Subject: Full-size humanoid service robot for our hire fleet

Hello,

We hire out equipment for trade fairs, hotels and company receptions. Clients now ask for a walking, human-shaped robot that greets visitors, shows them the way and hands over small things. We would take 400 a year.

It should stand between 1.5 and 1.9 m tall, be at most 750 mm wide with its arms down, and weigh no more than 80 kg. It works indoors in the dry, walks at 0.7 m/s and copes with ramps of 1 in 12. Each hand carries 2 kg. It must hold out cups, folders and key cards 300 mm in front of its chest, at heights from 900 to 1,200 mm, and point with a finger. One charge has to last 3 hours.

Hire units get knocked, dropped off vans and run by strangers. Our fitters have hand tools only. They must be able to change a scuffed panel or a flat battery in ten minutes, and a failed joint in half a day, without a calibration rig. We lift machines with a small hoist whose slings end in two M8 eye bolts, so please provide threads for them.

Visitors will stand close. No voltage may exceed 60 V DC, and the robot must be fit for assessment to ISO 13482. We need a stop button on the robot and a stop by radio. Neither may make it topple or drop at once.

We can pay for a production cost of about 40,000 euros each. Above that the hire rate doesn't work.

Regards,
Fleet purchasing

# The design

**1. Three load cases**

I aim for 69 kg and a height of 1,690 mm. With 2 kg in each hand that is 73 kg, or 716 N, and walking puts all of it on one foot. The cases are:
- one leg carrying 716 N, out to the toe edge;
- one arm held out level with 2 kg in the palm;
- a stop with people nearby.

Hip, knee and ankle axes lie 815, 443 and 80 mm above the floor. The shoulder is at 1,358 mm, and its arm reaches 645 mm to the palm.

**2. Forty axes from few kinds of drive**

Each leg has six axes, each arm seven, each hand six and the neck two. A two-jaw gripper would be cheaper, but it can't point, so the hands have fingers.

Twenty-two axes use flat rotary modules with hollow shafts. In the 156 mm size, a simple planetary set with the same sun and ring gives 1 + 78/30 = 3.6:1, so the 5.6 N m motor would yield 20 N m. A compound set gives 60.8:1 in the same drum: 5.6 × 60.8 × 0.8 = 272 N m peak, and 88 N m continuous. Arm twists and elbows use a 100:1 strain wave set.

The cost target limits the variety. The hip yaw drive joins the bearing end of size 100 to the motor and gears of size 80, so it needs no motor or fixed ring of its own.

**3. A hip that holds the body on one leg**

On one leg, the roll drive, 104 mm from the middle, holds up the trunk and the other leg. With legs estimated at 19.6 kg each, that is (33.8 × 0.104 + 19.6 × 0.232) × 9.81 = 79 N m. Size 80 gives 31 N m continuous and loses. Size 100 gives 78 N m, with a 120 N m peak, which suits a load that changes legs at every step.

**4. The knee drive sits at the hip**

A 156 mm drum at the knee would swing an estimated 3.5 kg at 372 mm from the hip, on a joint whose fork has a radius of only 26 mm. So the drive shares the hip pitch axis and works the shin through a 50 mm crank and a link.

- The peak covers 272 / 716 = 380 mm of lever, only 2% more than the thigh's length. With the mass still to come, a deep bend on one leg has to be recalculated.
- At both ends of travel the crank's lever falls to 15 mm. I limit the link to 10 kN, which leaves 150 N m. Two legs in a deep crouch need at most 358 N × 0.372 m = 133 N m each.
- The link is 10 × 16 mm steel, offset by 6 mm. Its shank sees 10,000/160 + 60,000/427 = 203 MPa.
- At 5,100 rpm the knee turns at about 500 degrees a second, ample for steps of half a second.

**5. Two calf drives share the ankle**

Weight at the front of the foot plate needs 716 × 0.158 = 113 N m. One size 80 drive peaks at 1.7 × 79 × 0.75 = 101 N m, so a separate drive for each axis fails. Two drives in the calf, with 40 mm cranks and two rods, work pitch and roll together, and I set the pitch peak at 120 N m. Sideways, 60 N m covers 84 mm, more than half the sole's width.

A landing at twice the weight on the toe edge would put about 210 MPa on a foot plate with a window to save weight. That is not far below yield, and if the plate gave way the robot would fall. So it has no window, which leaves 2 × 716 × 128 / (91 × 10²/6) = 121 MPa, and at the counterbored screws at most 2 × 716 × 133.5 / (71 × 10²/6) = 162 MPa, against a yield of 240 MPa. Fatigue is to be tested.

**6. Arms sized by 2 kg held out level**

With estimated arm masses the shoulder needs about 25 N m. Size 64 gives 15 and size 80 gives 31, so size 80 it is. The elbow needs about 11.5 N m, and size 64 is enough.

Two more drums at the wrist would lengthen the forearm, so two linear actuators work it side by side. They give 3.8 N m continuous with the wrist straight, against 2.6 needed.

Each finger has a self-locking linear servo, and a link bends its tip along. Four fingers share 2 kg at 4.9 N each. At the very tip that takes about 4.9 × (0.089 + 0.049) = 0.68 N m: above the continuous 0.45, below the peak 0.9, and held without current.

**7. 48 V, and a stop that kneels first**

A 48 V, 14.4 Ah pack holds 691 Wh. At a mean 230 W it lasts 3.0 h. A chopper takes braking energy above 56 V.

Brakes on every leg joint would add mass and cost. Instead, either stop makes the robot crouch, and 1.5 s later two contactors in series cut the drives. It then sinks until shin and thigh meet metal to metal at 140.3 degrees.

In the limbs, power and CAN run from driver to driver as loose cores. At most joints they pass through 10 mm bores; at knee and wrist they run beside the joint.

**8. Panels that scuff, joints that keep their zero**

Most covers are screwed on separately from the frame, though chest and waist covers are screwed from inside and the arm sleeves are closed tubes. The belly's four screws go in from the front, as from inside they would lie behind battery and computers. Each wrist cover is bonded to its cuff and would hide the cuff's two screws, so it has a hole over each. Dowels locate every module's case and output, and each module stores its own zero, so a replacement needs no rig. The battery slides out behind a four-screw door and is itself held by two screws. The neck deck has two M8 threads, reached through the collar.

**Making, at 400 a year**

- Large covers, except the PC visor: PC-ABS, moulded with 2 to 2.5 mm walls and painted. They need draft, and bosses that are cored where they are tall.
- Eighteen small covers, thumb pieces and light guides: PA12, printed in powder. The cost target rules out eighteen more tools.
- Limb frames: 7075-T6, milled. Flat torso and foot plates: 6061-T6, laser cut.
- Module housings: 6061-T6, turned. The fixed ring's dowel holes are placed from its shoulder, within 0.02 mm.
- Knee crank and link, ankle cross and rods: 42CrMo4. Knee pins are hardened and ground.
- Finger pieces: PA6-GF30, moulded.
- Bought: motors, gear sets, bearings, servos, wrist actuators, battery, computers and sensors.

**Assembly**

1. Build each module on the bench, run it in and store its zero.
2. Join pelvis plate and spine; add the roll, yaw and pitch drives.
3. Fit the inner thighs, then shins and links, and close the thighs with the knee drives.
4. Press the roll bearings on each ankle cross by their inner rings. Push toe and heel block over them with retaining compound, then put the shoe in place and screw on the foot plate.
5. Add torso frame and arms, threading each tested lead as its joint goes on.
6. Fit torso covers, battery, head and leg covers.

**Check against the brief**

- Height 1,690 mm (1,500 to 1,900), width 660 mm (at most 750): met. Mass: 69 kg of 80 so far. Brakes, reserve supply and larger pack add to it, and must stay under 120 / (0.158 × 9.81) - 73 = 4.4 kg, or the ankle's 120 N m no longer hold the weight at the front of the foot plate; to be worked out.
- Reach: met for the palm. At 900 mm height the palm is 334 mm ahead of the chest; higher up it is further. Low down the arm slopes at 45° but the wrist tilts only 30°, so for an upright cup the knees must bend too, by about 75 mm; this is to be tested.
- 2 kg a hand: met at shoulder and elbow. At one end of wrist bend the lever falls to about 9.4 mm, which leaves 1.9 N m continuous against 2.6, so there it is missed except for short lifts. With a load, the controller must stop that bend at 25 degrees, where 2 × 100 × 0.0146 = 2.9 N m are left. Grip is to be tested.
- 3 hours: just reached if the mean stays at 230 W, with no reserve for an ageing pack; to be tested. For a pack aged to 80% it must grow to 14.4 / 0.8 = 18 Ah, about 1.3 kg more, and further for the current that holds the brakes below open; its final size and fit have to be worked out.
- 0.7 m/s and 1 in 12 ramps: joint speed and ankle travel (at least 30° of pitch against 4.8°) suffice; balance, and push-off with the ankle limit below, are to be tested.
- Pointing: met. M8 threads: provided, but 84 mm apart under a head 158 mm wide, on which the slings would press. They must move outward, or a spreader bar must hold the slings clear; lifting is to be tested.
- Under 60 V: the chopper acts at 56 V, but it takes only 20 A, so the drivers must hold their braking current to that; braking peaks are to be tested.
- Stop behaviour and ISO 13482: to be tested.
- Knocks and drops off vans: not shown. A padded transport case has to be designed, for a drop height to be asked of the buyer. Knocks in use are to be tested.
- Panel changes: missed for chest and waist covers, collar, shoulder covers and hoods, arm sleeves, elbow drums and palms, which need other assemblies taken off first, for the shoes, whose screws lie under bonded soles, and for covers that are themselves bonded to the frame, such as the hip cradles and the throat. Each of these must be split or screwed so that it comes off alone, at the price of visible seams and screws, and of more moulds. Other panels, battery and joints: to be timed. The ankle's pin and bearings and the knee link's lower pin are pressed in, beyond hand tools, so shin, link and foot must be stocked as one spare.
- 40,000 euros: not costed. Shared drive parts and printed small covers serve it; brakes, reserve supply, larger pack and added moulds work against it.

Weak spots I accept or still have to settle:
- Without power the robot sinks, and may topple onto a visitor. Its hip pitch, knee and calf drives must get spring-applied brakes after all and, as these can't save it on one foot, a reserve supply that lasts until it has crouched on two. Their size, mass and cost have to be worked out, and room for the lower calf drive's brake, as the long rod passes about 6 mm behind that drive.
- The ankle rods pull along the shin, so a tilted foot gets part of that force along its roll axis. With the toe fully down, 120 N m would push with 120/0.040 × tan 52° = 3.8 kN on one roll bearing, which bears about 0.6 kN that way. The controller must cut the torque as the foot tilts, to about 19 N m at that end.
- Full ankle roll is free only from -10 to 40 degrees of pitch. Wrist bend and tilt can't both reach their ends.
- The pins of the size 80 fixed ring allow 0.04/30.7 rad, or 4.5 minutes of arc, of play. Their wear is untested, as are the bonded ankle seats.
- The size 80 driver board runs hot, at an estimated 85 to 120 °C in its transistors. It needs a better heat path to its housing, still to be designed.

To the buyer: the model that follows doesn't have the brakes, the reserve supply, the larger pack, the clear lifting points, the transport case, the board's heat path and the remaining quick-change panels yet. No robot can be released to you before it has them all, its controller keeps the limits of ankle, wrist and braking current, and it has passed the open tests.

design.py (build123d, millimetres) builds the pieces and their assembly, and ends with product, the parts list, where each made piece names the folder of its shop programs. Its other words: bodies: what moves as one, the first standing still; joins: how the copies of a body hold; joints: a tree, each at 0 in the pose drawn; loops: pins that close a linkage; couples: gears, screws, belts and cables; cables: drawn only; order: each copy with the way it comes from, and how far; show: about six seconds of the product at work; yearly: how many are made in a year; spec: the ratings, loads, sizes and flows of such a product; drives: what moves each axis; tools: tool points with their payload; balances: it walks, flies, swims or balances; tolerances: datums, sizes and fits that matter, by piece. Part 1 of 5:

FILE: design.py
"""Full-size humanoid service robot: 40 driven axes, 1690 mm, 69 kg."""

import math
from bisect import bisect
from collections import defaultdict
from contextlib import contextmanager
from functools import cache
from itertools import accumulate
from types import SimpleNamespace

from build123d import *


CUT, KEEP = Mode.SUBTRACT, Mode.INTERSECT
PITCH = {2: 0.4, 2.5: 0.45, 3: 0.5, 4: 0.7, 5: 0.8, 6: 1, 8: 1.25}
CLEAR = {2: 2.4, 2.5: 2.9, 3: 3.4, 4: 4.5, 5: 5.5, 6: 6.6, 8: 9}
COUNTERBORE = {2: 4.4, 2.5: 5.5, 3: 6.5, 4: 8.5, 5: 10, 6: 11}
X, Y, Z = Vector(1, 0, 0), Vector(0, 1, 0), Vector(0, 0, 1)


def polar(r, angle, centre=(0, 0)):
    return centre[0] + r * math.cos(math.radians(angle)), centre[1] + r * math.sin(math.radians(angle))


def bolt_circle(d, count, first=0, centre=(0, 0)):
    return [polar(d / 2, first + 360 * k / count, centre) for k in range(count)]


# ---------------------------------------------------------------- Skeleton
# x points to the robot's left and y to its back. Limbs are drawn for the left side.
# Leg pieces have their origin on the floor under the leg, arm pieces at the shoulder, hand pieces at the wrist.

HEIGHT = 1690
NOD_Z = 1474
SHOULDER_X, SHOULDER_Z, ARM_SPREAD = 204, 1358, 9
ARM_SEAM, ELBOW, FOREARM_SEAM, WRIST = -122, -250, -388, -535  # along the arm from the shoulder
HIP_X, ROLL_Z = 104, 935
LEG_X, HIP_Z, KNEE_Z, ANKLE_Z = 128, 815, 443, 80
CALF_Z = (322, 226)  # axes of the two ankle drives

# ---------------------------------------------------------------- Joint modules
# Axis z

SPIGOT, COVER, COVER_SPIGOT, PROUD, PILOT_HEIGHT = 1, 3, 2.5, 2, 2.5
PCB, TUBE_D, CABLE_BORE, LEAD = 1.6, 12, 10, 0.5
ROTOR_BEARING, SHIELD = (17, 26, 7), 1.5  # 3803, double row, in the fixed ring's end shield
SUN_SEAT, SUN_FLATS, ROTOR_BORE, NOSE_D, NOSE_BORE = 16.6, 15.4, 13, 21, 19.3
MOTOR_RING, OUTPUT_RING = (NOSE_D, 27, 2), (TUBE_D, 16, 4)  # the encoders' magnets: bore, outside, height; the steel nose stands well off the inner one
PRESS, SNUG, SEAT_PLAY, PILOT_PLAY = 0.02, 0.01, 0.15, 0.06  # on the diameter: pressed rings and dowels, clamped rings (k5, K6), cases and spigots, pilots
NIP = 0.2  # left open under the front cap and the flange, so that their screws clamp the roller bearing's rings, which are up to 0.12 narrow
END_TURNS, PLANETS, PIN_PROUD = 3, 6, 4
PIN_POSITION = 0.02  # the zone in which a dowel hole's axis lies
RING_PIN_ROOM = 2 * PIN_POSITION  # over the lands of a radial pin in the fixed ring
RING_PINS, BOARD_PIN = (45, 135, 225, 315), (2, 6)  # radial dowels with diamond ends: they take the fixed ring's torque and keep it centred in a warm housing; one more clocks the board
BOARD_CORD, BOARD_GAP = 1.5, 1.2  # the O-ring that presses the board on its ledge, and the room left for it
PLUG_WINDOW, PHASES = (-20.5, -11, -11, 11), (-62, 0, 62)  # where the three motor leads lie, in degrees
PLUG, PLUG_DEEP, PLUG_AT = (5.3, 8), 3.8, [(-15.75, -4.9), (-15.75, 4.9)]  # 9.6 across its corners, so it passes the cable bore
CLIP_HEIGHT = 4.5


def reducer(d, face, ratio=None, efficiency=0.7, teeth=None, module=None, fewer=1, cheek=0):
    """d: its seat; face: the width of a row of teeth. A compound planetary has teeth (sun, planet, fixed ring); the planets' second row and the output ring have fewer."""
    if teeth:
        sun, planet, ring = teeth
        ratio = (1 + ring / sun) / (1 - ring * (planet - fewer) / (planet * (ring - fewer)))
    return SimpleNamespace(d=d, face=face, ratio=round(ratio, 1), efficiency=efficiency, teeth=teeth, module=module, fewer=fewer, cheek=cheek)


def joint_module(size, d, length, cap, bearing, seat, plate, gear, stator, motor, mount, output, pilot, pins, grams, rear=None, drum=None, nested=False):
    """bearing: bore, outside, width; seat: how far the flange enters it; plate: the tapped depth of the gear's output member; stator: outside, rotor outside, rotor bore, length;
    motor: rated and peak N m, rpm; mount, output: bolt circle, thread, count; rear: its diameter, then the same; pins: the dowels of ring gear (d, length, depth), case and output (d, length, angles).
    nested: the planets run inside the roller bearing."""
    m = SimpleNamespace(size=size, d=d, length=length, cap=cap, bearing=bearing, gear=gear, stator=stator, motor=motor, mount=mount, output=output, pilot=pilot, grams=grams, nested=nested)
    m.ring_pin, m.case_pin, m.output_pin = pins
    m.rear_d, m.rear = (rear[0], rear[1:]) if rear else (d, mount)
    m.front = m.core = m  # the modules whose output end and motor end it has
    m.seal = (bearing[0] + (2 if d < 80 else 3), bearing[1] - (3 if d < 80 else 4))
    m.bearing_top = -cap - SPIGOT
    m.bearing_end, m.seat_end = m.bearing_top - bearing[2], m.bearing_top - seat
    m.gear_top = m.seat_end - NIP
    m.thread_end = m.gear_top - plate
    m.cage_top = -2 if nested else m.thread_end - 0.3
    m.mesh_top = m.cage_top - (gear.cheek + gear.face + 0.5 if gear.teeth else 3)  # where the fixed ring begins
    m.wall_top = m.mesh_top - gear.face - gear.cheek - 0.5
    m.wall_end = m.wall_top - ROTOR_BEARING[2] - 1
    m.gear_end = m.wall_top - (4 if nested else SHIELD)
    m.ring_pin_z = m.gear_end + m.ring_pin[0] / 2 + 1.3
    m.board_z, m.board_d = -length + COVER + COVER_SPIGOT, stator[0] + 2
    m.motor_end = m.board_z + PCB + 2.4
    m.motor_top = m.motor_end + stator[3]
    m.stack_top, m.stack_end = m.motor_top - END_TURNS, m.motor_end + END_TURNS
    m.tube_top, m.encoder_z = (3.5 if nested else 2.5), m.motor_end - 1
    m.drum_end, m.lead_r = drum and -drum, stator[0] / 2 - 2.2
    return m


# At the drivers' limits the planets' roots bear 390 MPa at most and their flanks 1200; the motors' air gaps 18 kPa rated and 56 at peak.
# The strain wave gear is a flat size 17: 16 N m rated, 37 at repeated peaks.
SMALL = joint_module(64, 64, 54, 3, (40, 51, 5), 1.5, 5, reducer(49, 6, ratio=100), (50, 31, 25, 16.5), (0.22, 0.6, 3000), (57.5, 3, 4), (32, 4, 4), 16,
                     ((3, 8, 2), (3, 12, (-70, 70)), (4, 16, (0,))), dict(stator=90, rotor=22, ring=58, output=52, sun=45, bearing=26))
MEDIUM = joint_module(80, 80, 54, 3, (50, 66, 8), 2, 6, reducer(63, 5.5, None, 0.75, (40, 20, 80), 0.7, 1, 1), (64, 44, 37, 16), (0.53, 1.7, 5300), (73, 3, 6), (38, 4, 6), 20,
                      ((4, 10, 2), (3, 12, (-60, 60)), (4, 16, (-60, 60))), dict(stator=160, rotor=36, ring=76, output=116, sun=105, bearing=80))
STRONG = joint_module(100, 100, 74, 4, (50, 80, 13), 4, 9, reducer(74, 7, None, 0.75, (40, 20, 80), 0.8, 1, 1.5), (76, 52, 44, 26), (1.32, 3.6, 5300), (90, 4, 8), (36, 6, 4), 20,
                      ((4, 14, 3), (4, 14, (-45, 45)), (5, 20, (-90, 0, 90))), dict(stator=370, rotor=95, ring=135, output=195, sun=190, bearing=290))
LARGE = joint_module(156, 156, 55, 4, (110, 135, 12), 2, 11.3, reducer(130, 8, None, 0.8, (30, 24, 78), 1, 2, 2), (104, 76, 68, 20.5), (1.8, 5.6, 5100), (144, 4, 12), (100, 6, 6), 40,
                     ((5, 14, 3), (4, 14, (-60, 60)), (6, 18, (-60, 60))), dict(stator=480, rotor=105, ring=345, output=395, sun=340, bearing=400), (120, 113, 3, 4), 31, nested=True)
# The whole leg hangs on the yaw drive: it has the roll drive's bearing in a collar, and the gears and motor of size 80 behind it
YAW = joint_module("yaw", STRONG.d, MEDIUM.length + 6, STRONG.cap, STRONG.bearing, 4, 9, MEDIUM.gear, MEDIUM.stator, MEDIUM.motor, STRONG.mount, STRONG.output, STRONG.pilot,
                   (MEDIUM.ring_pin, STRONG.case_pin, STRONG.output_pin), dict(output=150), (MEDIUM.d, *MEDIUM.rear), 20)
YAW.front, YAW.core = STRONG, MEDIUM
MODULES = {m.size: m for m in (SMALL, MEDIUM, STRONG, LARGE)}
DRUM_SCREWS, DRUM_PINS = (LARGE.mount[0], 5, 12), (165, 195)  # in the back of the largest drum

# ---------------------------------------------------------------- Skins
# Rows: height, width

WALL, THIN_WALL, SEAM, DRAFT = 2.5, 2, 0.6, 1.5
HEAD = ((1482, 31, -62, 30, 2.5), (1490, 43, -76, 44, 2.5), (1517, 63, -88, 66, 2.5), (1559, 74, -94, 88, 2.5), (1607, 79, -95, 96, 2.5),
        (1641, 75, -88, 92, 2.5), (1668, 59, -69, 73, 2.5), (1683, 36, -43, 46, 2.4), (HEIGHT, 8, -10, 10, 2.2))
THROAT = ((1436, 20, -22, 14, 2.8), (1443, 20, -21, 14, 2.8), (1447, 14, -17, 11, 2.5), (1451, 9, -14, 8, 2.2), (1455, 8, -14, 8, 2.2), (1463, 15, -21, 12, 2.4), (1472, 18, -24, 14, 2.6),
          (1480, 16, -23, 14, 2.6))
TORSO = ((1000, 112, -102, 102, 3.2), (1075, 113, -109, 109, 3.2), (1150, 115, -116, 116, 3.2), (1200, 123, -119, 119, 3.1), (1260, 138, -120, 120, 3),
         (1315, 149, -116, 116, 3), (1370, 150, -104, 104, 3), (1405, 147, -87, 87, 2.8), (1420, 132, -76, 76, 2.5), (1430, 101, -68, 68, 2.3),
         (1440, 78, -60, 60, 2.2), (1456, 50, -46, 46, 2))
BELT = ((960, 139, -117, 117, 3), (1004, 139, -118, 118, 3), (1050, 129, -118, 118, 3), (1080, 122, -116, 116, 3))
# The tiers of the pelvis front: half outline (x, z, radius), y of the face, and how far its sides fall back
PELVIS = ((((70, 984, 4), (70, 972, 4), (52, 966, 12), (52, 927, 4)), -110, 9),  # panel, flaring into the belt
          (((47.5, 940, 4), (47.5, 900, 4)), -104, 0),  # camera box
          (((36.5, 945, 4), (36.5, 858, 4)), -105.5, 0),  # sensor column
          (((46, 897, 5), (55, 872, 20), (55, 856, 4)), -103, 10),  # cheeks
          (((58, 865, 4), (58, 852, 6)), -119, 12))  # tray
PELVIS_RIB, PELVIS_WINDOWS = (29, 33, 863, 920, 1.5), ((-25, 25, 902, 916, 2), (-25, 25, 871, 888, 2))
THIGH = ((410, -49, 49, -44, 25, 3.3), (475, -52, 52, -54, 27, 3.3), (545, -55, 58, -64, 29, 3.3), (580, -57, 62, -69, 45, 3.3), (620, -61, 68, -75, 68, 3.3),
         (680, -64, 76, -83, 82, 3.4), (763, -66, 83, -88, 88, 3.6), (815, -66, 83, -88, 88, 3.9), (850, -62, 81, -80, 80, 4.2), (875, -54, 77, -64, 64, 4.4),
         (893, -40, 68, -38, 38, 4.4), (904, -20, 56, -14, 14, 4))
SHIN = ((110, -21, 26, -40, 20, 3.2), (170, -24, 31, -55, 20, 3.2), (226, -27, 35, -61, 20, 3.2), (322, -34, 43, -62, 20, 3.2), (375, -41, 46, -56, 20, 3.2), (414, -47, 46, -48, 20, 3.2))
SHOE = ((2, 54, -171.5, 77, 3.2), (12, 53, -169.5, 76, 3.2), (22, 51.5, -166, 75, 3.1), (31, 48.5, -154, 73, 3), (41, 41, -108, 70, 3), (50, 36, -68, 66, 3), (57, 31, -46, 62, 3))
HEEL = ((2, 49.5, 8, 82.5, 4), (25, 48.8, 11, 81.5, 4), (48, 47.3, 14, 79.5, 4), (57, 44, 18, 77, 4), (62, 34, 26, 70, 4))
SHOULDER = ((-130, -40, 41, -41, 41, 2.2), (-76, -42, 45, -45, 45, 2.8), (-35, -54, 54, -50, 50, 3.6), (0, -55, 57, -51, 51, 3.7), (20, -51, 54, -50, 50, 3.6),
            (35, -44, 43, -47, 47, 3.5), (45, -31, 27, -42, 42, 3.5), (50, -17, 11, -33, 33, 3.5))
UPPER_ARM = ((-250, -43.5, 43, -42.5, 42.5, 2.4), (-225, -43, 42.5, -42, 42, 2.4), (-170, -41, 41.5, -41.2, 41.2, 2.3), (-115, -40, 40.8, -40.5, 40.5, 2.2))
BEAK = ((-250, -22, 20, -39, -10, 2.6), (-232, -21, 20, -40, -10, 2.4), (-212, -18, 21, -38, -10, 2.1), (-190, -17, 18, -33.5, -10, 2.2), (-172, -17, 18, -32, -10, 2.4))
FOREARM = ((-395, 36, -36, 36, 2.05), (-322, 41, -40, 40, 2.4), (-278, 43, -41, 41, 2.4))
CUFF = ((-528, -28, 31, -32, 32, 4), (-490, -33, 34, -34, 34, 3.8), (-430, -36, 36, -36, 36, 2.8), (-382, -36.5, 36.5, -36.5, 36.5, 2.05))
PALM = ((-122, 44, -9, 21, 4.6), (-108, 44, -18, 22, 4.6), (-97, 44, -22.5, 22, 4.8), (-86, 44, -26.5, 22, 4.8), (-74, 43.5, -26, 22, 4.6), (-50, 39.5, -22, 21, 3.8), (-34, 34, -20, 20, 3.2),
        (-26, 27, -18, 18.5, 2.8), (-20, 19, -14, 16, 2.6))  # height, half breadth, palm side, back, fullness
THENAR = ((-10, -11, 13, -11, 11, 3), (0, -15, 16, -11.5, 11.5, 2.7), (11, -24, 18.5, -12, 12, 2.4), (26, -34, 18.5, -12.3, 12.3, 2.3), (42, -28, 15.5, -11, 11, 2.4), (50, -17, 13.5, -10, 10, 2.6),
          (55, -7, 9, -6, 6, 2.4))
THUMB = ((-31, -10.5, 10, -9.5, 9.5, 3), (-15, -11.5, 13, -10.5, 10.5, 2.8), (2, -12.5, 16.3, -11.5, 11.5, 2.7))

# Seams, as (x, z, corner radius) from the front; those with a fourth number lie at that y and are cut square to the skin
VISOR_EDGE = ((44, 1685, 40, -30), (67, 1632, 60, -55), (63, 1540, 90, -52), (40, 1487, 22, -55))
BELLY_EDGE = ((58, 1265, 40, -117), (110, 1199, 20, -72), (110, 1150, 40, -57), (63, 1079, 35, -104))
ARCH_EDGE = ((62, 1281, 45, -116), (113, 1203, 8, -70), *BELLY_EDGE[2:])
KNEE_ARCH = ((38, 473, 26, -42), (45, 425, 0, -30), (45, 400, 0, -30))
VISOR_EYE, BELLY_EYE, KNEE_EYE = (30, 1590), (80, 1170), (50, 445)  # (y, z) to which those cuts point
COLLAR_EDGE = ((140, 1470), (140, 1456), (62, 1398, 22))
BELT_TOP = ((150, 1073), (116, 1073), (62, 1030, 30))
SHOULDER_OPENING = ((-70, 1312, 40), (0, 1310.5), (70, 1312, 40), (70, 1408, 40), (0, 1409.5), (-70, 1408, 40))  # (y, z)
FLANK_OPENING = ((-60, 1200, 30), (0, 1194), (60, 1200, 30), (66, 1284, 24), (0, 1292), (-66, 1284, 24))  # (y, z)
BEAK_EDGE = ((-20, -174), (-18, -231, 6), (-1, -246, 1.5), (15, -233, 6), (23, -210), (20, -174))
THIGH_EDGE = ((60, 920), (60, 835, 90), (18, 762, 200), (-80, 632))
TRIM_EDGE = ((40, 920), (45, 835, 70), (6, 774, 200), (-80, 677))
GUARD_BOW, GUARD_EDGE = ((-73, 920), (-77, 752, 260), (-45, 640)), ((-63, 920), (-65, 740, 160), (-31, 640))  # the hip guard's face and its open side
CRADLE_OUTSIDE, CRADLE_INSIDE = ((-70, 4), (-45, 4, 18), (4, 48, 28), (20, 48, 4), (22, -20)), ((-70, 4), (-40, 4, 30), (-8, 14, 30), (14, 14, 5), (17, -20))  # (y, z)
CHEST_END, WAIST_END, NAPE_Z, THIGH_END, SHIN_TOP, SHIN_END = 1160, 1022, 1430, 425, 408, 116

# ---------------------------------------------------------------- Frame

PELVIS_Y, PELVIS_T, ROLL_SEAT, PELVIS_ARCH = 58, 12, 5, 920  # the hips swing under the arch
SPINE_T, SPINE_FRONT, SENSOR_T = 16, -70, 4
DECK_Z, DECK_T, FRAME_Y, SIDE_X, SIDE_T, FRONT_T = 1010, 10, 76, 72, 8, 3
SHELF_Z, SHELF_T, NECK_DECK_Z = (1028, 1190), 8, 1384
SHELF_SCREWS, NECK_DECK_SCREWS = (-55, 55), (-58, 58)
DECK_SCREWS = [(x, y) for x in (-SIDE_X - SIDE_T / 2, SIDE_X + SIDE_T / 2) for y in (-50, 0, 50)]
DECK_BOLTS = [(-50, PELVIS_Y + PELVIS_T / 2), (50, PELVIS_Y + PELVIS_T / 2), (0, -50), (0, 20)]
SPINE_BOLTS = [(0, z) for z in (932, 958, 984)]
SENSOR_BOLTS = [(0, 940), (0, 975)]
PELVIS_SCREWS = [(-34, 947), (34, 947), (-41, 914), (41, 914)]
BELT_SCREWS = {-1: [(-62, -FRAME_Y - 1), (62, -FRAME_Y - 1)], 1: [(-22, FRAME_Y + 2), (22, FRAME_Y + 2)]}
FRONT_SCREWS = [(x, z) for x in (-SIDE_X - SIDE_T / 2, SIDE_X + SIDE_T / 2) for z in (1045, 1215, 1370)]
BACK_SCREWS = [(x, z) for x in (-SIDE_X - SIDE_T / 2, SIDE_X + SIDE_T / 2) for z in (1215, 1365)]
RACK_SCREWS = [(x, z) for x in (-SIDE_X - SIDE_T / 2, SIDE_X + SIDE_T / 2) for z in (1235, 1335)]
BATTERY_SCREWS = [(x, 1110) for x in (-SIDE_X - SIDE_T / 2, SIDE_X + SIDE_T / 2)]
DOOR_SCREWS = [(x, z) for x in (-SIDE_X - SIDE_T / 2, SIDE_X + SIDE_T / 2) for z in (1075, 1160)]
CHEST_BOSSES = [(x, z) for x in (-56, 56) for z in (1305, 1360)]
BELLY_WELLS = [(x, z) for x in (-50, 50) for z in (1125, 1225)]
CORED = {1058: 10, 1305: 20, 1360: 10, 580: 10, 670: 23, 1633: 16, 1532: 8}  # depth of the wide core in the moulded bosses, by their height
WAIST_BOSSES = [(-45, 1058), (45, 1058)]
SERVO_CASE, HORN_SCREWS = (30, 14, 36, 17), bolt_circle(18, 4, 45)  # neck servo: width, axis to each end, half thickness
NECK_SCREWS, HEAD_PLATE_SCREWS = [(x, y) for x in (-11, 11) for y in (20, 31)], [(x, y) for x in (-6, 6) for y in (-9, 9)]
DISPLAY_Y, DISPLAY_SCREWS, BRACKET_SHEET = -60, [(0, 1545), (0, 1625)], 3
CONVERTER_Z, CONTACTOR_Z, CONTACTOR_X, SAFETY_Z, CHOPPER_Z, DEPTH_CAMERA_Z, SCANNER_Z = 1255, 1298, 21, 1118, 1176, 908, 878
FRONT_WAYS = [(-37, 1211), (37, 1211)]  # cable holes in the front plate
SHOULDER_WELLS, FLANK_WELLS = [(56, SHOULDER_Z), (-48, SHOULDER_Z - 29)], [(-45, 1243), (45, 1243)]
COLLAR_WELLS = [(-64, -12), (64, -12)]
HOIST_POINTS = [(-42, -8), (42, -8)]  # M8, for the eye bolts on which it is started and serviced; they are reached through the collar
COLLAR_CAMERAS = [(-44, -61, 1412), (0, -55.4, 1410), (44, -61, 1412)]  # their backs; the middle one looks through a smoked pane
COLLAR_EYE, COLLAR_LENS = ((53.6, 1423, 1), (73, 1410.5, 1.5), (61, 1402.5, 6), (53.6, 1402, 1.5)), ((31.2, 1419.3, 2), (51.4, 1422.5, 4), (51.4, 1401.5, 4), (41.5, 1401.5, 3))
COLLAR_WINDOW, PANE_Y, PANE_T = ((29, 1418.5, 1.5), (39, 1401.5, 1)), -74, 1.5
FAN_AT, FAN_SCREWS = (0, 1243), [(-25, 1218), (25, 1268)]
DOOR_EDGE = ((86, 1192, 10), (86, 1033, 10))
PACK_OUTLET, PACK_PANEL = (0, 82, 1164), (-26, 26, 1062, 1088)
STOP_AT, SPEAKER_AT = (0, 1372), (0, 1348)
POWER_BOARD_AT, POWER_BOARD, POWER_HOLES = (0, 1285), (-55, 55, -45, 75), [(x, y) for x in (-50, 50) for y in (-40, 70)]  # the board's y points down
POWER_SOCKETS = {"battery": (0, 75), "leg": (24, 75), "contactor": (0, -45), "arm": (24, -45), "converter": (55, -22), "graphics": (55, -3), "fan": (55, 10), "lights": (55, 20), "display": (55, 30),
                 "speaker": (-55, 30), "scanner": (-55, 40), "chopper": (55, 54), "motion": (-55, -21), "neck": (-55, -2), "safety": (-55, 54)}  # on the board; leg, arm, fan and lights on both sides
SOCKET_PEGS = [(49.9, -19.65), (49.9, -24.35), (-49.9, -15.65), (-49.9, -26.35), (-49.9, 54)]  # of the three Micro-Fit 3.0 sockets
LEG_FUSES = [(-23.5, 51), (23.5, 51)]  # the pegs of their ATO holders
COMPUTER_SCREWS = [(x, z) for x in (-36, 36) for z in (1255, 1315)]
HEAD_SCREWS = [(-70, 1633), (70, 1633), (-62, 1532), (62, 1532)]
HEAD_PLATE_Z, RIM_SCREWS = NOD_Z + SERVO_CASE[2], [(-38, -24), (38, -24)]

# ---------------------------------------------------------------- Legs

ROLL_RING, ROLL_RIM, YAW_SEAT, ROLL_PLATE = (-5, 6), 53, 4, 12.5  # faces and radius of the ring that carries the yaw drive, and its seat, from the roll axis; thickness behind it
HIP_COVER_Y, HIP_LEAD = (104, 153), (45, 940)  # the cup over each roll drive's back, and where the leg's lead enters it
PITCH_FACE, KNEE_FACE = -15, 17  # mounting faces of the two hip drums, from the middle of the leg
THIGH_HALF, TONGUE, LINK_T, CRANK_R, CRANK_ANGLE = 28, 16, 10, 50, -67.5
KNEE_LEVER = polar(CRANK_R, CRANK_ANGLE)
KNEE_R, EAR_R = 26, 14  # round the knee pin and the link pin
KNEE_STOP, STOP_FACE = 140.3, (18, 39)  # at this bend the tongue's back lies on the thigh, before the covers meet; that face's ends along the tongue
THIGH_FRONT, THIGH_BACK, THIGH_WEB = -42, 45, 14
HIP_WEB, HIP_RIB, RIB_FOOT = (-14.5, -6), 5, 728.5  # the inner half's web and the top of its rib, along x
THIGH_BOLTS, THIGH_DOWELS = [(-35, 715), (-35, 640), (-35, 555), (-15, 492), (-6, 720)], [(-20, 708), (-35, 610)]
THIGH_BOSSES, THIGH_WELLS = [(x, z) for x in (-12, 12) for z in (580, 670)], [(x, z) for x in (-24, 24) for z in (645, 690)]
GUARD_SCREWS, KNEE_CAP_SCREWS = [(6, 702), (22, 702)], [(-17, 478), (14, 478)]
KNEE_WAY = 35  # knee cap and thigh shell are open this far out, for the lead that swings with the shin
SHIN_HALF, CALF_R, SHANK_END = 25, 44.5, 126
CALF_FACE, CALF_PINS = 22, 3.5  # the calf drives lie so deep that the long rod passes the lower one's back, and their dowels end under the cranks
SHIN_WELLS, CALF_SCREWS, CALF_SEATS = [(-18, 381), (-2, 158)], [(0, 274), (0, 146)], (31.5, 11.5)
SHIN_SPACERS = [(SHIN_WELLS[0], 1, 27), (SHIN_WELLS[0], -1, 22), (SHIN_WELLS[1], 1, 11), (SHIN_WELLS[1], -1, 5)]  # place, side and length
TORSO_CLIPS, THIGH_CLIPS = [(63, 1135), (63, 1060)], [(-2, 530)]  # (y, z) of the clips that hold the leg's leads
SHIN_CABLE_WAY, ROD_THREAD = (-8, sum(CALF_Z) / 2), (17, 3)  # length of the thread and of its relief
ANKLE_CRANK, CRANK_FACE, CRANK_SUNK, HEEL_HALF, ANKLE_STUD, WRIST_STUD = 40, 34, 5.4, 29, 8, 4
STUDS = {ANKLE_STUD: (9, 14, 8), WRIST_STUD: (4, 8, 6)}  # a ball stud's stem, its collar across the corners, its thread's length
FORK_IN, FORK_OUT, FORK_R, FORK_TOP, CROSS_D, CROSS_FLAT = 22, 31, 18, (-22, 10), 26, 10
FORK_WEB = (-5.8, -2.8)  # it ties the cheeks together, between the swings of the toe and heel blocks
FORK_SCREWS, FORK_DOWELS = [(x, y) for x in (-8.5, 8.5) for y in (-15, 3)], [(-11, -6), (11, -6)]
BLOCK_Y, BLOCK_T, SOLE_T, FOOT_T = 19, 11, 10, 10
FOOT_BOLTS = [(x, y) for x in (-10, 10) for y in (-BLOCK_Y - BLOCK_T / 2, BLOCK_Y + 11)]
SHOE_SCREWS = [(-28, -120), (28, -120), (-33, 58), (33, 58)]

# ---------------------------------------------------------------- Arms and hands

YOKE_IN, YOKE_T, BRACKET_T, TWIST_PLATE = -68, 11.5, 8, 8
ROLL_FACE, TWIST_BACK, ELBOW_FACE, FOREARM_BACK = -27, -60, 21, -322
COLUMN, FOREARM_PLATE, BARREL_R = (17, 28), (29, 36), 34.5
SHOULDER_BOSSES, SHOULDER_BACK_SCREWS, HOOD_SCREWS = [(-21, -45), (21, -45)], [(-10, TWIST_BACK + 4), (10, TWIST_BACK + 4)], [(YOKE_IN + YOKE_T / 2, y) for y in (-12, 12)]
SLEEVE_SCREWS, FOREARM_SCREWS, CUFF_SCREWS = [(-7, -132), (7, -132)], [(-10, FOREARM_BACK + 4), (10, FOREARM_BACK + 4)], [(-13, -450), (-13, -468)]
SHELL_SPACER, FOREARM_SEAT = 9, 36
CHEEK_X, CHEEK_T, CHEEK_R, CHEEK_HALF, CHEEK_KNEE, CHEEK_ANGLE = -47, 3, 32, 10, ELBOW - 36, 50  # the forearm's inner cheek: its face, sheet, rim, leg and the leg's crank
CHEEK_JOURNAL, CHEEK_SCREWS = 16, [(-4.5, FOREARM_BACK + 4), (4.5, FOREARM_BACK + 4)]
ELBOW_CAP_SCREWS = [(24, ELBOW), (6, ELBOW + 24)]
WRIST_TOP, WRIST_LEVER, WRIST_Y = (6, -412), (20, -6), 19  # ball joints of the wrist drives: (x, z) on the forearm and on the hand
PALM_TOP, PALM_END, PALM_SEAM, WRIST_BALL, WRIST_EYE = -24, -116, 11, 18, 11
PALM_PLATE, PALM_SCREWS, HAND_BACK_SCREWS, PALM_SHELL_SCREWS = (5, 8.7), [(0, -31), (0, -39)], [(-26, -62), (26, -62)], [(0, -100), (17, -46)]
KNUCKLE, FINGER_Y, FINGER_W = (7, -126), (-30, -10, 10, 30), 18
FINGER_BEND, THUMB_BEND, PHALANX, THUMB_PHALANX = 85, 50, 40, 29
FINGERTIP, LITTLE_FINGERTIP, THUMB_TIP = 49, 38, 27
DRIVE_PIN, ANCHOR_PIN, TIP_PIN = polar(7, FINGER_BEND / 2), polar(6.5, 180 - FINGER_BEND / 2), polar(6.5, FINGER_BEND / 2)
SERVO_X, SERVO_END, SERVO = 6.2, 13, (9, 11, 36)  # linear finger servo, from the knuckle
THUMB_KNUCKLE, THUMB_LEAN, THUMB_AXIS, THUMB_SEAT = (-47, -81), 38, (-8, -26), -78
THUMB_BUSH, THUMB_LUG, THUMB_PIN = (8, 12, 4), (-44, -37.5), (3, 14)  # the thumb swings between a bush below and a pin above
SERVO_SCREW, THUMB_SCREW, SERVO_FLOOR = SERVO_END + 14, -87, 1.5  # heights of the M2 screws that hold the servos, and the wall under their heads


# ---------------------------------------------------------------- Modelling helpers

def both_sides(half):
    """An outline from its right half, given from top to bottom."""
    return [*half, *((-p[0], *p[1:]) for p in half[::-1])]


def outline(points, grow=0):
    """A face through corners (u, v) or rounded corners (u, v, radius), with all sides moved out by grow."""
    ring = [Vector(*p[:2]) for p in points]
    sense = math.copysign(1, sum(a.cross(b).Z for a, b in zip(ring, ring[1:] + ring[:1])))
    ends = []
    for k, at in enumerate(ring):
        a, b = (ring[k - 1] - at).normalized(), (ring[(k + 1) % len(ring)] - at).normalized()
        half, convex = math.acos(a.dot(b)) / 2, math.copysign(1, b.cross(a).Z) * sense
        inward = (a + b).normalized()
        at -= inward * (convex * grow / math.sin(half))
        r = points[k][2] + convex * grow if len(points[k]) > 2 else 0
        ends.append((at + a * (r / math.tan(half)), at + inward * (r / math.sin(half) - r), at + b * (r / math.tan(half))) if r > 0 else (at,))
    edges = []
    for this, following in zip(ends, ends[1:] + ends[:1]):
        if len(this) == 3:
            edges.append(Edge.make_three_point_arc(*this))
        if (following[0] - this[-1]).length > 1e-6:
            edges.append(Edge.make_line(this[-1], following[0]))
    return Face(Wire(edges))


def corners(u0, u1, v0, v1, r=0):
    return [(u, v, r) if r else (u, v) for u, v in ((u0, v0), (u1, v0), (u1, v1), (u0, v1))]


def oblong(*sizes):
    return outline(corners(*sizes))


def disc(d, centre=(0, 0)):
    return Face(Wire.make_circle(d / 2, Plane((*centre, 0))))


def belt_round(*circles):
    """The face inside a belt round circles (u, v, radius), given anticlockwise; a negative radius bends it inward."""
    spans = []
    for (u, v, r), (p, q, s) in zip(circles, circles[1:] + circles[:1]):
        out = math.degrees(math.atan2(q - v, p - u) - math.acos((r - s) / math.hypot(p - u, q - v)))
        spans.append((out, polar(r, out, (u, v)), polar(s, out, (p, q))))
    edges = []
    for (u, v, r), (came, _, start), (out, end, following) in zip(circles, spans[-1:] + spans[:-1], spans):
        sweep = (out - came) % 360 - (360 if r < 0 else 0)
        if r:
            edges.append(Edge.make_three_point_arc(start, polar(r, came + sweep / 2, (u, v)), end))
        edges.append(Edge.make_line(end, following))
    return Face(Wire(edges))


def across(axis, at):
    """The sketch plane square to an axis: (y, z) across x, (x, z) across y, (x, y) across z."""
    return {"x": Plane.YZ.offset(at), "y": Plane.XZ.offset(-at), "z": Plane.XY.offset(at)}[axis]


def slab(sketch, axis, start, end):
    return Solid.extrude(across(axis, start) * sketch, {"x": X, "y": Y, "z": Z}[axis] * (end - start))


def pad(sketch, axis, start, end, mode=Mode.ADD):
    """Extrudes one or several sketches along an axis, from start to end."""
    faces = [across(axis, start) * s for s in (sketch if isinstance(sketch, list) else [sketch])]
    extrude(faces, amount=end - start, dir={"x": X, "y": Y, "z": Z}[axis], mode=mode)


def pocket(sketch, axis, start, end):
    pad(sketch, axis, start, end, CUT)


def turned(profile, axis="z", centre=(0, 0)):
    """The solid of a profile (radius, place along the axis), revolved about that axis."""
    along = {"x": X, "y": Y, "z": Z}[axis]
    plane = Plane(across(axis, 0).from_local_coords(centre), z_dir=along, x_dir=across(axis, 0).x_dir)
    return plane * Solid.revolve(Plane.XZ * outline(profile), 360, Axis.Z)


def spin(profile, axis="z", centre=(0, 0), mode=Mode.ADD):
    add(turned(profile, axis, centre), mode=mode)


def tube(bore, d, z0, z1):
    return [(bore / 2, z0), (d / 2, z0), (d / 2, z1), (bore / 2, z1)]


def drill(places, axis, face, way, *steps, lead=0, point=False):
    """Stepped holes (diameter, depth) from a face, going along the axis (way 1) or against it (-1), with a lead-in chamfer. point: they end in a twist drill's cone."""
    profile, top = [(0, face), (steps[0][0] / 2 + lead, face)], lead
    for d, depth in steps:
        profile += [(d / 2, face + way * top)] * bool(top) + [(d / 2, face + way * depth)]
        top = depth
    add([turned(profile + [(0, face + way * (top + 0.3 * d * point))], axis, p) for p in places], mode=CUT)


def tap(places, axis, face, way, d, depth):
    """Blind tapped holes, drilled three pitches deeper than the thread."""
    drill(places, axis, face, way, (d, depth), (d - PITCH[d], depth + 3 * PITCH[d]))


def screw_holes(places, axis, face, way, d, depth, sunk=0):
    """Clearance holes, counterbored if the heads are sunk."""
    drill(places, axis, face, way, *[(COUNTERBORE[d], sunk)] * bool(sunk), (CLEAR[d], depth))


def mirrored(piece):
    """The piece of the right limb, from that of the left."""
    return mirror(piece, Plane.YZ)


def twins(*solids):
    """These solids of the left side, and their mirror images."""
    return [*solids, *(solid.mirror(Plane.YZ) for solid in solids)]


def section(z, x0, x1, y0, y1, n, mid, slope, skirt):
    """A skin's outline at height z: x0 to x1 wide at y = mid, y0 to y1 deep. n: 2 an ellipse, 3 full, 6 nearly square; slope is the draft from mid.
    skirt: behind mid its sides run straight on."""
    x, half, edges = (x0 + x1) / 2, (x1 - x0) / 2, []
    for deep in (y0 - mid, y1 - mid):
        lean = min(slope * abs(deep), 0.6 * half)
        turns = [k * math.pi / 200 for k in range(201)]
        rise = [abs(math.sin(t)) ** (2 / n) if 0 < k < 200 else 0 for k, t in enumerate(turns)]
        fine = [(x + (half - lean * r) * math.copysign(abs(math.cos(t)) ** (2 / n), math.cos(t)), mid + deep * r) for t, r in zip(turns, rise)]
        run = [0, *accumulate(math.dist(a, b) for a, b in zip(fine, fine[1:]))]
        spots = [(bisect(run, s := run[-1] * k / 12) - 1, s) for k in range(1, 12)]
        between = [[a + (b - a) * (s - run[i]) / (run[i + 1] - run[i]) for a, b in zip(fine[i], fine[i + 1])] for i, s in spots]
        ways = [Vector(-lean, way * deep, 0).normalized() * (run[-1] / 12) for way in (1, -1)]
        edges.append(Edge.make_spline([Vector(*p, z) for p in (fine[0], *between, fine[-1])], ways, parameters=list(range(13)), scale=False))
    if skirt:
        flare = slope * (y1 - mid)
        edges[1:] = Wire.make_polygon([(x0, mid, z), (x0 - flare, y1, z), (x1 + flare, y1, z), (x1, mid, z)], close=False).edges()
    return Wire(edges)


def even(rows, count):
    """Rows at even steps, on curves that pass through the given ones and never overshoot them."""
    steps = [math.hypot(b[0] - a[0], max(abs(v - u) for u, v in zip(a[1:5], b[1:5]))) for a, b in zip(rows, rows[1:])]
    rates = [[(v - u) / h for u, v in zip(a, b)] for a, b, h in zip(rows, rows[1:], steps)]
    slopes = [rates[0], *([2 * p * q / (p + q) if p * q > 0 else 0 for p, q in zip(a, b)] for a, b in zip(rates, rates[1:])), rates[-1]]
    out = []
    for i in range(count):
        s, k = i * sum(steps) / (count - 1), 0
        while k < len(steps) - 1 and s > steps[k]:
            s, k = s - steps[k], k + 1
        t, h = s / steps[k], steps[k]
        out.append([(1 + 2 * t) * (1 - t) ** 2 * a + t * (1 - t) ** 2 * h * p + t * t * (3 - 2 * t) * b + t * t * (t - 1) * h * q for a, b, p, q in zip(rows[k], rows[k + 1], slopes[k], slopes[k + 1])])
    return out


@cache
def skin(rows, wall=0.0, mid=0.0, draft=0.0, count=22, skirt=False):
    """A smooth solid through rows (z, x0, x1, y0, y1, n), widest at y = mid. With wall: the surface that lies so far inside it."""
    rows = even(rows, count)
    pairs = [(rows[max(k - 1, 0)], rows[min(k + 1, count - 1)]) for k in range(count)]
    slopes = [[(b[i] - a[i]) / (b[0] - a[0]) * (-1 if i % 2 else 1) for i in range(1, 5)] for a, b in pairs]
    sections = []
    for row, slope in zip(rows, slopes):
        mean = sum(slope) / 4
        rise = wall * mean / math.hypot(1, mean)
        sides = [row[i] + (wall * math.hypot(1, s) - rise * s) * (1 if i % 2 else -1) for i, s in zip(range(1, 5), slope)]
        steep = min(math.hypot(1, max(abs(slope[0]), abs(slope[1]))), 4)
        sections.append(section(row[0] + rise, *sides, row[5], mid, math.tan(math.radians(draft)) * steep, skirt))
    return Solid.make_loft(sections)


def centred(*rows):
    """Rows (z, half width, y0, y1, n) of a skin that is the same to both sides."""
    return tuple((z, -half, half, y0, y1, n) for z, half, y0, y1, n in rows)


def seam_cone(points, eye, grow=0):
    """All that lies within a symmetric seam (x, z, radius, y), seen from the point eye (y, z) behind it."""
    depth = eye[0] + 100
    flat = both_sides([(x * depth / (eye[0] - y), (z - eye[1]) * depth / (eye[0] - y), r) for x, z, r, y in points])
    return Solid.make_loft([across("y", eye[0] - f * depth) * Pos(0, eye[1]) * outline([[v * f for v in p] for p in flat], grow * f).outer_wire() for f in (0.2, 1.4)], ruled=True)


def tapered(shape, axis, start, end, angle=DRAFT, grow=0, at=None):
    """A prism that widens by angle toward its end, and has its size at the start or at at. shape: the corners of an outline, or a function that gives a face moved out by so much."""
    face = shape if callable(shape) else lambda by: outline(shape, by)
    spread = lambda level: (level - (start if at is None else at)) * math.copysign(1, end - start) * math.tan(math.radians(angle))
    return Solid.make_loft([across(axis, level) * face(grow + spread(level)).outer_wire() for level in (start, end)], ruled=True)


def two_way(shape, half, angle=-1):
    """A prism across y that has its size at the parting y = 0, and draft to both sides of it."""
    return tapered(shape, "y", 0, half, angle) + tapered(shape, "y", 0, -half, angle)


def drafted(points, side, grow=0):
    """An opening along y that widens by 1 degree to the front (side -1) or back (1), and has its size 80 from the parting."""
    return tapered(points, "y", -10 * side, 150 * side, 1, grow, 80 * side)


def post(at, seat, side, d=8, pilot=0, depth=0, cored=0, axis="y"):
    """A drafted boss, from its seat out into the shell on that side, with a pilot hole for a tapping screw. A tall one is cored wider down to the pilot."""
    mouth = [(d / 2 - 2, cored), (d / 2 - 1.7, 0)] if cored else []
    hole = [(0, cored + depth), (pilot / 2 - 0.12, cored + depth), (pilot / 2, cored), *mouth] if pilot else [(0, 0)]
    return turned([(r, seat + side * y) for r, y in (*hole, (d / 2, 0), (d / 2 + 0.8, 80), (0, 80))], axis, at)


def well(at, axis, seat, side, floor=2):
    """The recess and hole for an M3 screw that goes in from outside, through a boss that stands on seat."""
    return turned([(0, seat - side), (1.7, seat - side), (1.7, seat + side * floor), (3.25, seat + side * floor), (4.3, seat + side * 80), (0, seat + side * 80)], axis, at)


def behind(axis, level, side):
    """All that lies behind a plane, seen from that side."""
    return slab(oblong(-300, 300, -700, 1800), axis, level, level - side * 600)


def moulding(outer, room, axis, side, parting, windows=(), reliefs=(), bosses=(), slides=()):
    """A shell whose cavity leaves along the axis toward that side. parting: its level, or the solid behind it. The cavity forms the windows, the core the room with its
    bosses and the reliefs; slides are pairs of a solid and the way that it leaves."""
    base = behind(axis, parting, side) if isinstance(parting, (int, float)) else parting
    for boss in bosses:
        room, base = room - boss, base - boss
    return SimpleNamespace(outer=outer, room=room, base=base, axis=axis, side=side, windows=windows, reliefs=reliefs, slides=slides)


def half_shell(rows, side, windows=(), reliefs=(), bosses=(), count=22, wall=WALL):
    """A moulding that parts at y = 0."""
    return moulding(skin(rows, draft=DRAFT, count=count), skin(rows, wall, draft=DRAFT, count=count), "y", side, side * SEAM / 2, windows, reliefs, bosses)


def moulded(form):
    with BuildPart() as shell:
        add(form.outer)
        for cut in (form.base, form.room, *form.windows, *form.reliefs, *(slide for slide, _ in form.slides)):
            add(cut, mode=CUT)
    return shell.part


# ---------------------------------------------------------------- Head and torso shells

TORSO_SKIN = dict(rows=centred(*TORSO), draft=DRAFT, count=30)
HEAD_SKIN = dict(rows=centred(*HEAD), draft=DRAFT, count=26)
FRONT_SEAT = -FRAME_Y - FRONT_T


def beyond(solid):
    return slab(oblong(-250, 250, 0, 1800), "y", -135, 135) - solid


def side_openings(grow=0):
    return [slab(outline(points, grow), "x", 95 * side, 170 * side) for points in (SHOULDER_OPENING, FLANK_OPENING) for side in (1, -1)]

def neck_opening():
    """The head's underside is open round the neck fork."""
    return slab(outline(both_sides([(33, 31, 10), (35, 0), (33, -26, 10)])), "z", 1470, 1500)


def visor_form():
    return half_shell(HEAD_SKIN["rows"], -1, reliefs=[slab(oblong(-120, 120, 1440, 1730), "y", -110, 5) - seam_cone(VISOR_EDGE, VISOR_EYE, -0.05)], count=HEAD_SKIN["count"])


def make_visor():
    return moulded(visor_form())


def head_rim_form():
    """Two slotted ledges lie on the head bracket."""
    seat, (x, y) = HEAD_PLATE_Z + BRACKET_SHEET, RIM_SCREWS[1]
    shelf = tapered(corners(-80, 80, seat, seat + WALL), "y", y + 5, -70, 0.6, at=y - 5)
    plan = [(x - 5, y + 5), (x - 1.9, y + 5), (x - 1.7, y - 2, 1.6), (x + 1.7, y - 2, 1.6), (x + 1.9, y + 5), (75, y + 5), (75, -65), (x - 6.5, -65)]
    ledges = [shelf & slab(outline([(side * u, *rest) for u, *rest in plan]), "z", seat - 5, seat + 5) for side in (1, -1)]
    windows = [seam_cone(VISOR_EDGE, VISOR_EYE, 0.1), *(well(p, "y", -SEAM / 2, -1, 3) for p in HEAD_SCREWS)]
    outer, room = (skin(wall=wall, **HEAD_SKIN) & tapered(corners(-100, 100, HEAD[0][0] + 1, 1720), "y", 5 + wall, -110, -1, -wall, 0) for wall in (0, WALL))
    return moulding(outer, room, "y", -1, -SEAM / 2, windows, [neck_opening()], [*ledges, *(post(p, -SEAM / 2, -1, 10) for p in HEAD_SCREWS)])


def make_head_rim():
    return moulded(head_rim_form())


def head_back_form():
    vents = [slab(oblong(-22, 22, z, z + 3, 1.4), "y", 78, 102) for z in range(1560, 1596, 7)]
    posts, (x, z) = [post(p, -SEAM / 2, 1, 7, 2.4, 16, CORED[p[1]]) for p in HEAD_SCREWS[1::2]], HEAD_SCREWS[1]
    rib = tapered(corners(x + 2.2, x + 10, z - 2.3, z + 2.3), "y", SEAM / 2, 30, 0.6)
    return half_shell(HEAD_SKIN["rows"], 1, vents, [neck_opening()], twins(*posts, rib), HEAD_SKIN["count"])


def make_head_back():
    return moulded(head_back_form())


def chest_form():
    windows = [seam_cone(ARCH_EDGE, BELLY_EYE), drafted(both_sides(COLLAR_EDGE), -1), drafted(both_sides([(170, CHEST_END), (170, 980)]), -1)]
    return half_shell(TORSO_SKIN["rows"], -1, windows, side_openings(), [post(p, FRONT_SEAT, -1, 8.6, 2.4, 12.5, CORED[p[1]]) for p in CHEST_BOSSES], count=TORSO_SKIN["count"])


def make_chest():
    return moulded(chest_form())


def belly_form():
    wells, bosses = [well(p, "y", FRONT_SEAT, -1) for p in BELLY_WELLS], [post(p, FRONT_SEAT, -1, 11) for p in BELLY_WELLS]
    return half_shell(TORSO_SKIN["rows"], -1, wells, [beyond(seam_cone(BELLY_EDGE, BELLY_EYE, -SEAM))], bosses, TORSO_SKIN["count"])


def make_belly():
    return moulded(belly_form())


def back_form():
    windows = [drafted(both_sides([(170, 1470), (170, NAPE_Z)]), 1), drafted(both_sides([(170, WAIST_END), (170, 980)]), 1), drafted(both_sides(DOOR_EDGE), 1)]
    windows += [well(p, "y", FRAME_Y, 1) for p in BACK_SCREWS] + [turned([(0, 70), (8, 70), (8.4, 92), (17, 92), (18, 130), (0, 130)], "y", STOP_AT)]
    windows += [slab(oblong(-45, 45, z, z + 4, 1.9), "y", 100, 130) for z in range(1250, 1311, 10)]
    bosses = [post(p, FRAME_Y, 1, 11) for p in BACK_SCREWS] + [post(STOP_AT, 92 - WALL, 1, 39)]
    return half_shell(TORSO_SKIN["rows"], 1, windows, side_openings(), bosses, count=TORSO_SKIN["count"])


def make_back():
    return moulded(back_form())


def torso_panel(axis, side, parting, **features):
    return moulding(skin(**TORSO_SKIN), skin(wall=WALL, **TORSO_SKIN), axis, side, parting, **features)


def battery_door_form():
    openings = [tapered(corners(-22, 22, 1168, 1180, 5), "y", 100, 130, 3, at=115), tapered(corners(*PACK_PANEL, 5), "y", 100, 130, 3, 1)]
    return torso_panel("y", 1, FRAME_Y + 4, windows=[*openings, *(well(p, "y", FRAME_Y, 1) for p in DOOR_SCREWS)], bosses=[post(p, FRAME_Y, 1, 10) for p in DOOR_SCREWS],
                       reliefs=[beyond(tapered(both_sides(DOOR_EDGE), "y", 60, 140, 1, -SEAM, 80))])


def make_battery_door():
    return moulded(battery_door_form())


def arch_light_form():
    band = seam_cone(ARCH_EDGE, BELLY_EYE, -0.1) & drafted(corners(-150, 150, 1204, 1320), -1)
    gate_land = tapered(corners(-70, 70, 1281, 1290), "y", -100, -130, 1, at=-117)
    return moulding(skin(wall=0.8, **TORSO_SKIN), skin(wall=4, **TORSO_SKIN), "y", -1, -50, [seam_cone(BELLY_EDGE, BELLY_EYE, -0.3), gate_land], [beyond(band)])


def make_arch_light():
    return moulded(arch_light_form())


def waist_cover_form():
    lines = [both_sides([*((x, z + rise + 1.2, *r) for x, z, *r in BELT_TOP[::-1]), *((x, z + rise, *r) for x, z, *r in BELT_TOP)]) for rise in (14, 23)]
    grooves = [tapered(line, "y", -60, -130, 0.5, at=-100) - skin(wall=0.7, **TORSO_SKIN) for line in lines]
    windows = [seam_cone(BELLY_EDGE, BELLY_EYE), drafted(corners(-170, 170, 980, WAIST_END), -1), *grooves]
    top = beyond(drafted(corners(-170, 170, 980, CHEST_END), -1, -SEAM))
    return torso_panel("y", -1, -SEAM / 2, windows=windows, reliefs=[top], bosses=[post(p, FRONT_SEAT, -1, 8.6, 2.4, 12.5, CORED[p[1]]) for p in WAIST_BOSSES])


def make_waist_cover():
    return moulded(waist_cover_form())


def belt_form(side, top, hem):
    """Its top turns in to the waist; two slotted tongues under the deck take its screws."""
    under_top = lambda drop: tapered(both_sides([*top[::-1], (150, 940)]), "y", -side * (5 + drop), side * 140, -1, -drop, side * 80)
    seat, under = FRAME_Y + 8, DECK_Z - WALL
    side_view = outline([(side * y, z) for y, z in ((60, DECK_Z), (seat, DECK_Z), (130, DECK_Z + 0.45), (130, under - 0.45), (seat, under), (60, under))])
    fork = lambda x, y: outline([(x + u, y + side * v, *r) for u, v, *r in both_sides([(7, 50), (6, -5), (1.9, -5), (1.7, 2, 1.6)])])
    tongues = [slab(side_view, "x", -80, 80) & slab(fork(*p), "z", under - 2, DECK_Z + 2) for p in BELT_SCREWS[side]]
    waist = skin(wall=-SEAM, **TORSO_SKIN) & slab(oblong(-150, 150, -150, 150), "z", DECK_Z + 5, 1100)
    outer, room = (skin(centred(*BELT), wall, draft=DRAFT, count=12) & under_top(wall) for wall in (0, WALL))
    return moulding(outer, room, "y", side, side * SEAM / 2, [drafted(both_sides([*hem, (150, 930)]), side)], [waist], tongues)


def belt_front_form():
    return belt_form(-1, BELT_TOP, [(66, 972, 40), (150, 1011)])


def belt_back_form():
    return belt_form(1, (*BELT_TOP[:2], (90, 1030, 10)), [(100, 993, 40), (150, 1009)])


def make_belt_front():
    return moulded(belt_front_form())


def make_belt_back():
    return moulded(belt_back_form())


def pelvis_tier(half, face, fall, wall):
    tier, wide = tapered(both_sides(half), "y", wall - 55, face + wall - 5, -1, -wall, face), max(p[0] for p in half) + 3
    brow = [(wide, face + fall + 2), (wide - 22, face, 30)] if fall else [(wide, face)]
    tier &= slab(outline(both_sides([(wide, -40), *brow]), -wall), "z", 840, 990)
    return tier.fillet(1.2 if wall else 2, tier.edges().filter_by(lambda e: e.bounding_box().max.Y < -70))


def pelvis_cover_form():
    seat = SPINE_FRONT - SENSOR_T
    outer, room = (Part() + [pelvis_tier(*tier, wall) for tier in PELVIS] for wall in (0, WALL))
    rib = tapered(corners(*PELVIS_RIB), "y", -104.5, -114, -2)
    parting = slab(outline([(-81, 800), (-81, 930), (-75, 945), (-75, 1030), (0, 1030), (0, 800)]), "x", -150, 150)  # cut back where the hips swing
    windows = [*(tapered(corners(*w), "y", -98, -110, 3, at=-104) for w in PELVIS_WINDOWS), *(well(p, "y", seat, -1) for p in PELVIS_SCREWS)]
    return moulding(outer + twins(rib), room, "y", -1, parting, windows, bosses=twins(*(post(p, seat, -1, 10.6) for p in PELVIS_SCREWS[1::2])))


def make_pelvis_cover():
    return moulded(pelvis_cover_form())


def collar_form():
    """Slides from the front form the centre window, and the lens and eye pockets beside it."""
    seat, hem = NECK_DECK_Z + SHELF_T + SHELL_SPACER, COLLAR_EDGE[2][1] + 0.8
    plan = both_sides([(82, -160), (80, -76), (56, -67), (53, -72), (36, -72), (34, PANE_Y), (12, PANE_Y), (9, -73)])
    floor = slab(outline(plan), "z", 1390, 1440)
    _, middle, outer = (turned([(0, -66), (7.03, -66), (7.2, -75), (0, -75)], "y", (x, z)) for x, _, z in COLLAR_CAMERAS)
    eye, lens = (tapered(edge, "y", -60, -150, 1, at=-75) & floor for edge in (COLLAR_EYE, COLLAR_LENS))
    window = tapered(both_sides(COLLAR_WINDOW), "y", PANE_Y, -150, 1) + middle
    kept = drafted(both_sides(COLLAR_EDGE), -1, -SEAM) - behind("y", -SEAM / 2, -1) + slab(oblong(-120, 120, NAPE_Z + 2, 1468), "y", -5, 100)
    posts = [post(p, seat, 1, 10, axis="z") for p in COLLAR_WELLS]
    return torso_panel("z", 1, hem, windows=[tapered(corners(-53, 53, -62, 48, 46), "z", 1425, 1470, 3, at=1445), *(well(p, "z", seat, 1) for p in COLLAR_WELLS)],
                       reliefs=[beyond(kept) - posts], bosses=[tapered(plan, "z", hem, 1436, 1, 2.2), *posts],
                       slides=[(slide, "-Y") for slide in (window, *twins(eye, lens + outer))])


def make_collar():
    return moulded(collar_form())


def make_collar_pane():
    with BuildPart() as pane:
        pad(outline(both_sides(COLLAR_WINDOW), -0.2), "y", PANE_Y - PANE_T, PANE_Y)
    return pane.part


def side_cover_form(opening, wells, windows, ribs=()):
    seat = SIDE_X + SIDE_T
    return torso_panel("x", 1, 108, windows=[*windows, *(well(p, "x", seat, 1) for p in wells)], reliefs=[beyond(tapered(opening, "x", 70, 170, 0.6, -SEAM, 135))],
                       bosses=[*(post(p, seat, 1, 10, axis="x") for p in wells), *ribs])


SHOULDER_LIGHT = ((-59, 1333, 4), (-50, 1333, 4), (-50.5, 1390, 4), (-59.5, 1390, 4))


def shoulder_cover_form():
    socket, rim = (turned(profile, "x", (0, SHOULDER_Z)) for profile in ([(0, 127), (45, 127), (46, 170), (0, 170)], [(0, 128), (47, 128), (48, 170), (0, 170)]))
    return side_cover_form(SHOULDER_OPENING, SHOULDER_WELLS, [socket, tapered(SHOULDER_LIGHT, "x", 125, 160, 0.6, at=140)], [rim])


def make_shoulder_cover():
    return moulded(shoulder_cover_form())


def make_shoulder_light():
    with BuildPart() as guide:
        add(skin(wall=-0.5, **TORSO_SKIN) - skin(wall=3.2, **TORSO_SKIN))
        pad(outline(SHOULDER_LIGHT, -0.1), "x", 100, 170, KEEP)
    return guide.part


def flank_vent_form():
    slots = [tapered(corners(-32, 32, z, z + 4, 1.5), "x", 110, 148, 1, at=132) for z in range(1211, 1280, 10)]
    gate_land = tapered(corners(-20, 20, 1290.6, 1300), "x", 130, 160, 1, at=144)
    return side_cover_form(FLANK_OPENING, FLANK_WELLS, [*slots, gate_land])


def make_flank_vent():
    return moulded(flank_vent_form())


# ---------------------------------------------------------------- Leg shells

def above(edge, side, grow=0):
    """What lies above and inside a thigh's slanting edge."""
    return drafted([*edge, (-80, 920)], side, grow)


def thigh_hem(side):
    return drafted(both_sides([(70, THIGH_END), (70, 390)]), side)


def thigh_front_form():
    windows = [above(THIGH_EDGE, -1), thigh_hem(-1), seam_cone(KNEE_ARCH, KNEE_EYE)]
    return half_shell(THIGH, -1, windows, bosses=[post(p, THIGH_FRONT, -1, 9, 2.9, 12.5, CORED[p[1]]) for p in THIGH_BOSSES], count=30)


def make_thigh_front():
    return moulded(thigh_front_form())


def thigh_trim_form():
    """The black band along the thigh shell's slanting edge, with two seams across it and a round recess at its lower end."""
    marks = [*(Pos(*p) * Rot(0, 0, -40) * oblong(-25, 25, -0.5, 0.5) for p in ((16, 776), (-4, 748))), disc(5, (-47, 700))]
    grooves = [slab(mark, "y", -100, -30) - skin(THIGH, 0.8, draft=DRAFT, count=30) for mark in marks]
    return half_shell(THIGH, -1, [above(TRIM_EDGE, -1), drafted(corners(20, 90, 901, 920), -1), *grooves], [beyond(above(THIGH_EDGE, -1, -0.1))], count=30)


def make_thigh_trim():
    return moulded(thigh_trim_form())


def thigh_back_form():
    pit = drafted(both_sides([(8, 632, 5), (8, 535, 6), (KNEE_WAY, 522, 8), (KNEE_WAY, 400)]), 1, 1)
    windows = [above(THIGH_EDGE, 1), thigh_hem(1), pit, *[well(p, "y", THIGH_BACK, 1) for p in THIGH_WELLS]]
    return half_shell(THIGH, 1, windows, bosses=[post(p, THIGH_BACK, 1, 11) for p in THIGH_WELLS], count=30)


def make_thigh_back():
    return moulded(thigh_back_form())


def hip_guard_form():
    """A bowed cradle under the pitch motor, which keeps the other leg off its plugs."""
    plan = lambda by: belt_round((0, HIP_Z, 69 + by), (2, 698, 9 + by), (24, 698, 9 + by))
    past = lambda bow, by=0: slab(outline([*bow, (20, bow[-1][1]), (20, bow[0][1])], -by), "y", -120, 120)
    outer, room = (tapered(plan, "x", wall - 20, -85, -1, -wall, -70) & past(GUARD_BOW, wall) for wall in (0, WALL))
    outer, room = (part.fillet(r, part.edges().filter_by(lambda e: e.bounding_box().min.X < -21 and e.bounding_box().size.Y > 2)) for part, r in ((outer, 3), (room, 1.2)))
    opening = lambda by: disc(LARGE.rear_d + 6 + 2 * by, (0, HIP_Z))
    windows = [tapered(opening, "x", -50, -85, 3, at=-74), tapered(corners(-90, 90, 841, 900), "x", -50, -85, 3, at=-70), *(well(p, "x", -THIGH_HALF, -1, 3) for p in GUARD_SCREWS)]
    return moulding(outer, room, "x", -1, past(GUARD_EDGE), windows, bosses=[post(p, -THIGH_HALF, -1, 11, axis="x") for p in GUARD_SCREWS])


def make_hip_guard():
    return moulded(hip_guard_form())


def hip_cradle_form():
    """The rim round the roll bracket's ring: low in front, it sweeps up at the outside to shield the yaw drive."""
    cone = lambda r, past: turned([(0, -12 - past), (r + 0.2, -12 - past), (r - 0.25, 28, 60), (r - 4 - 0.16 * past, 52 + past), (0, 52 + past)])
    edges = [slab(outline([*edge, (70, -20), (70, 70), (-70, 70)]), "x", 0, 70 * side) for side, edge in ((1, CRADLE_OUTSIDE), (-1, CRADLE_INSIDE))]
    return moulding(cone(ROLL_RIM + 0.1 + THIN_WALL, 0), cone(ROLL_RIM + 0.1, 1), "z", 1, -7, edges)


def make_hip_cradle():
    return moulded(hip_cradle_form())
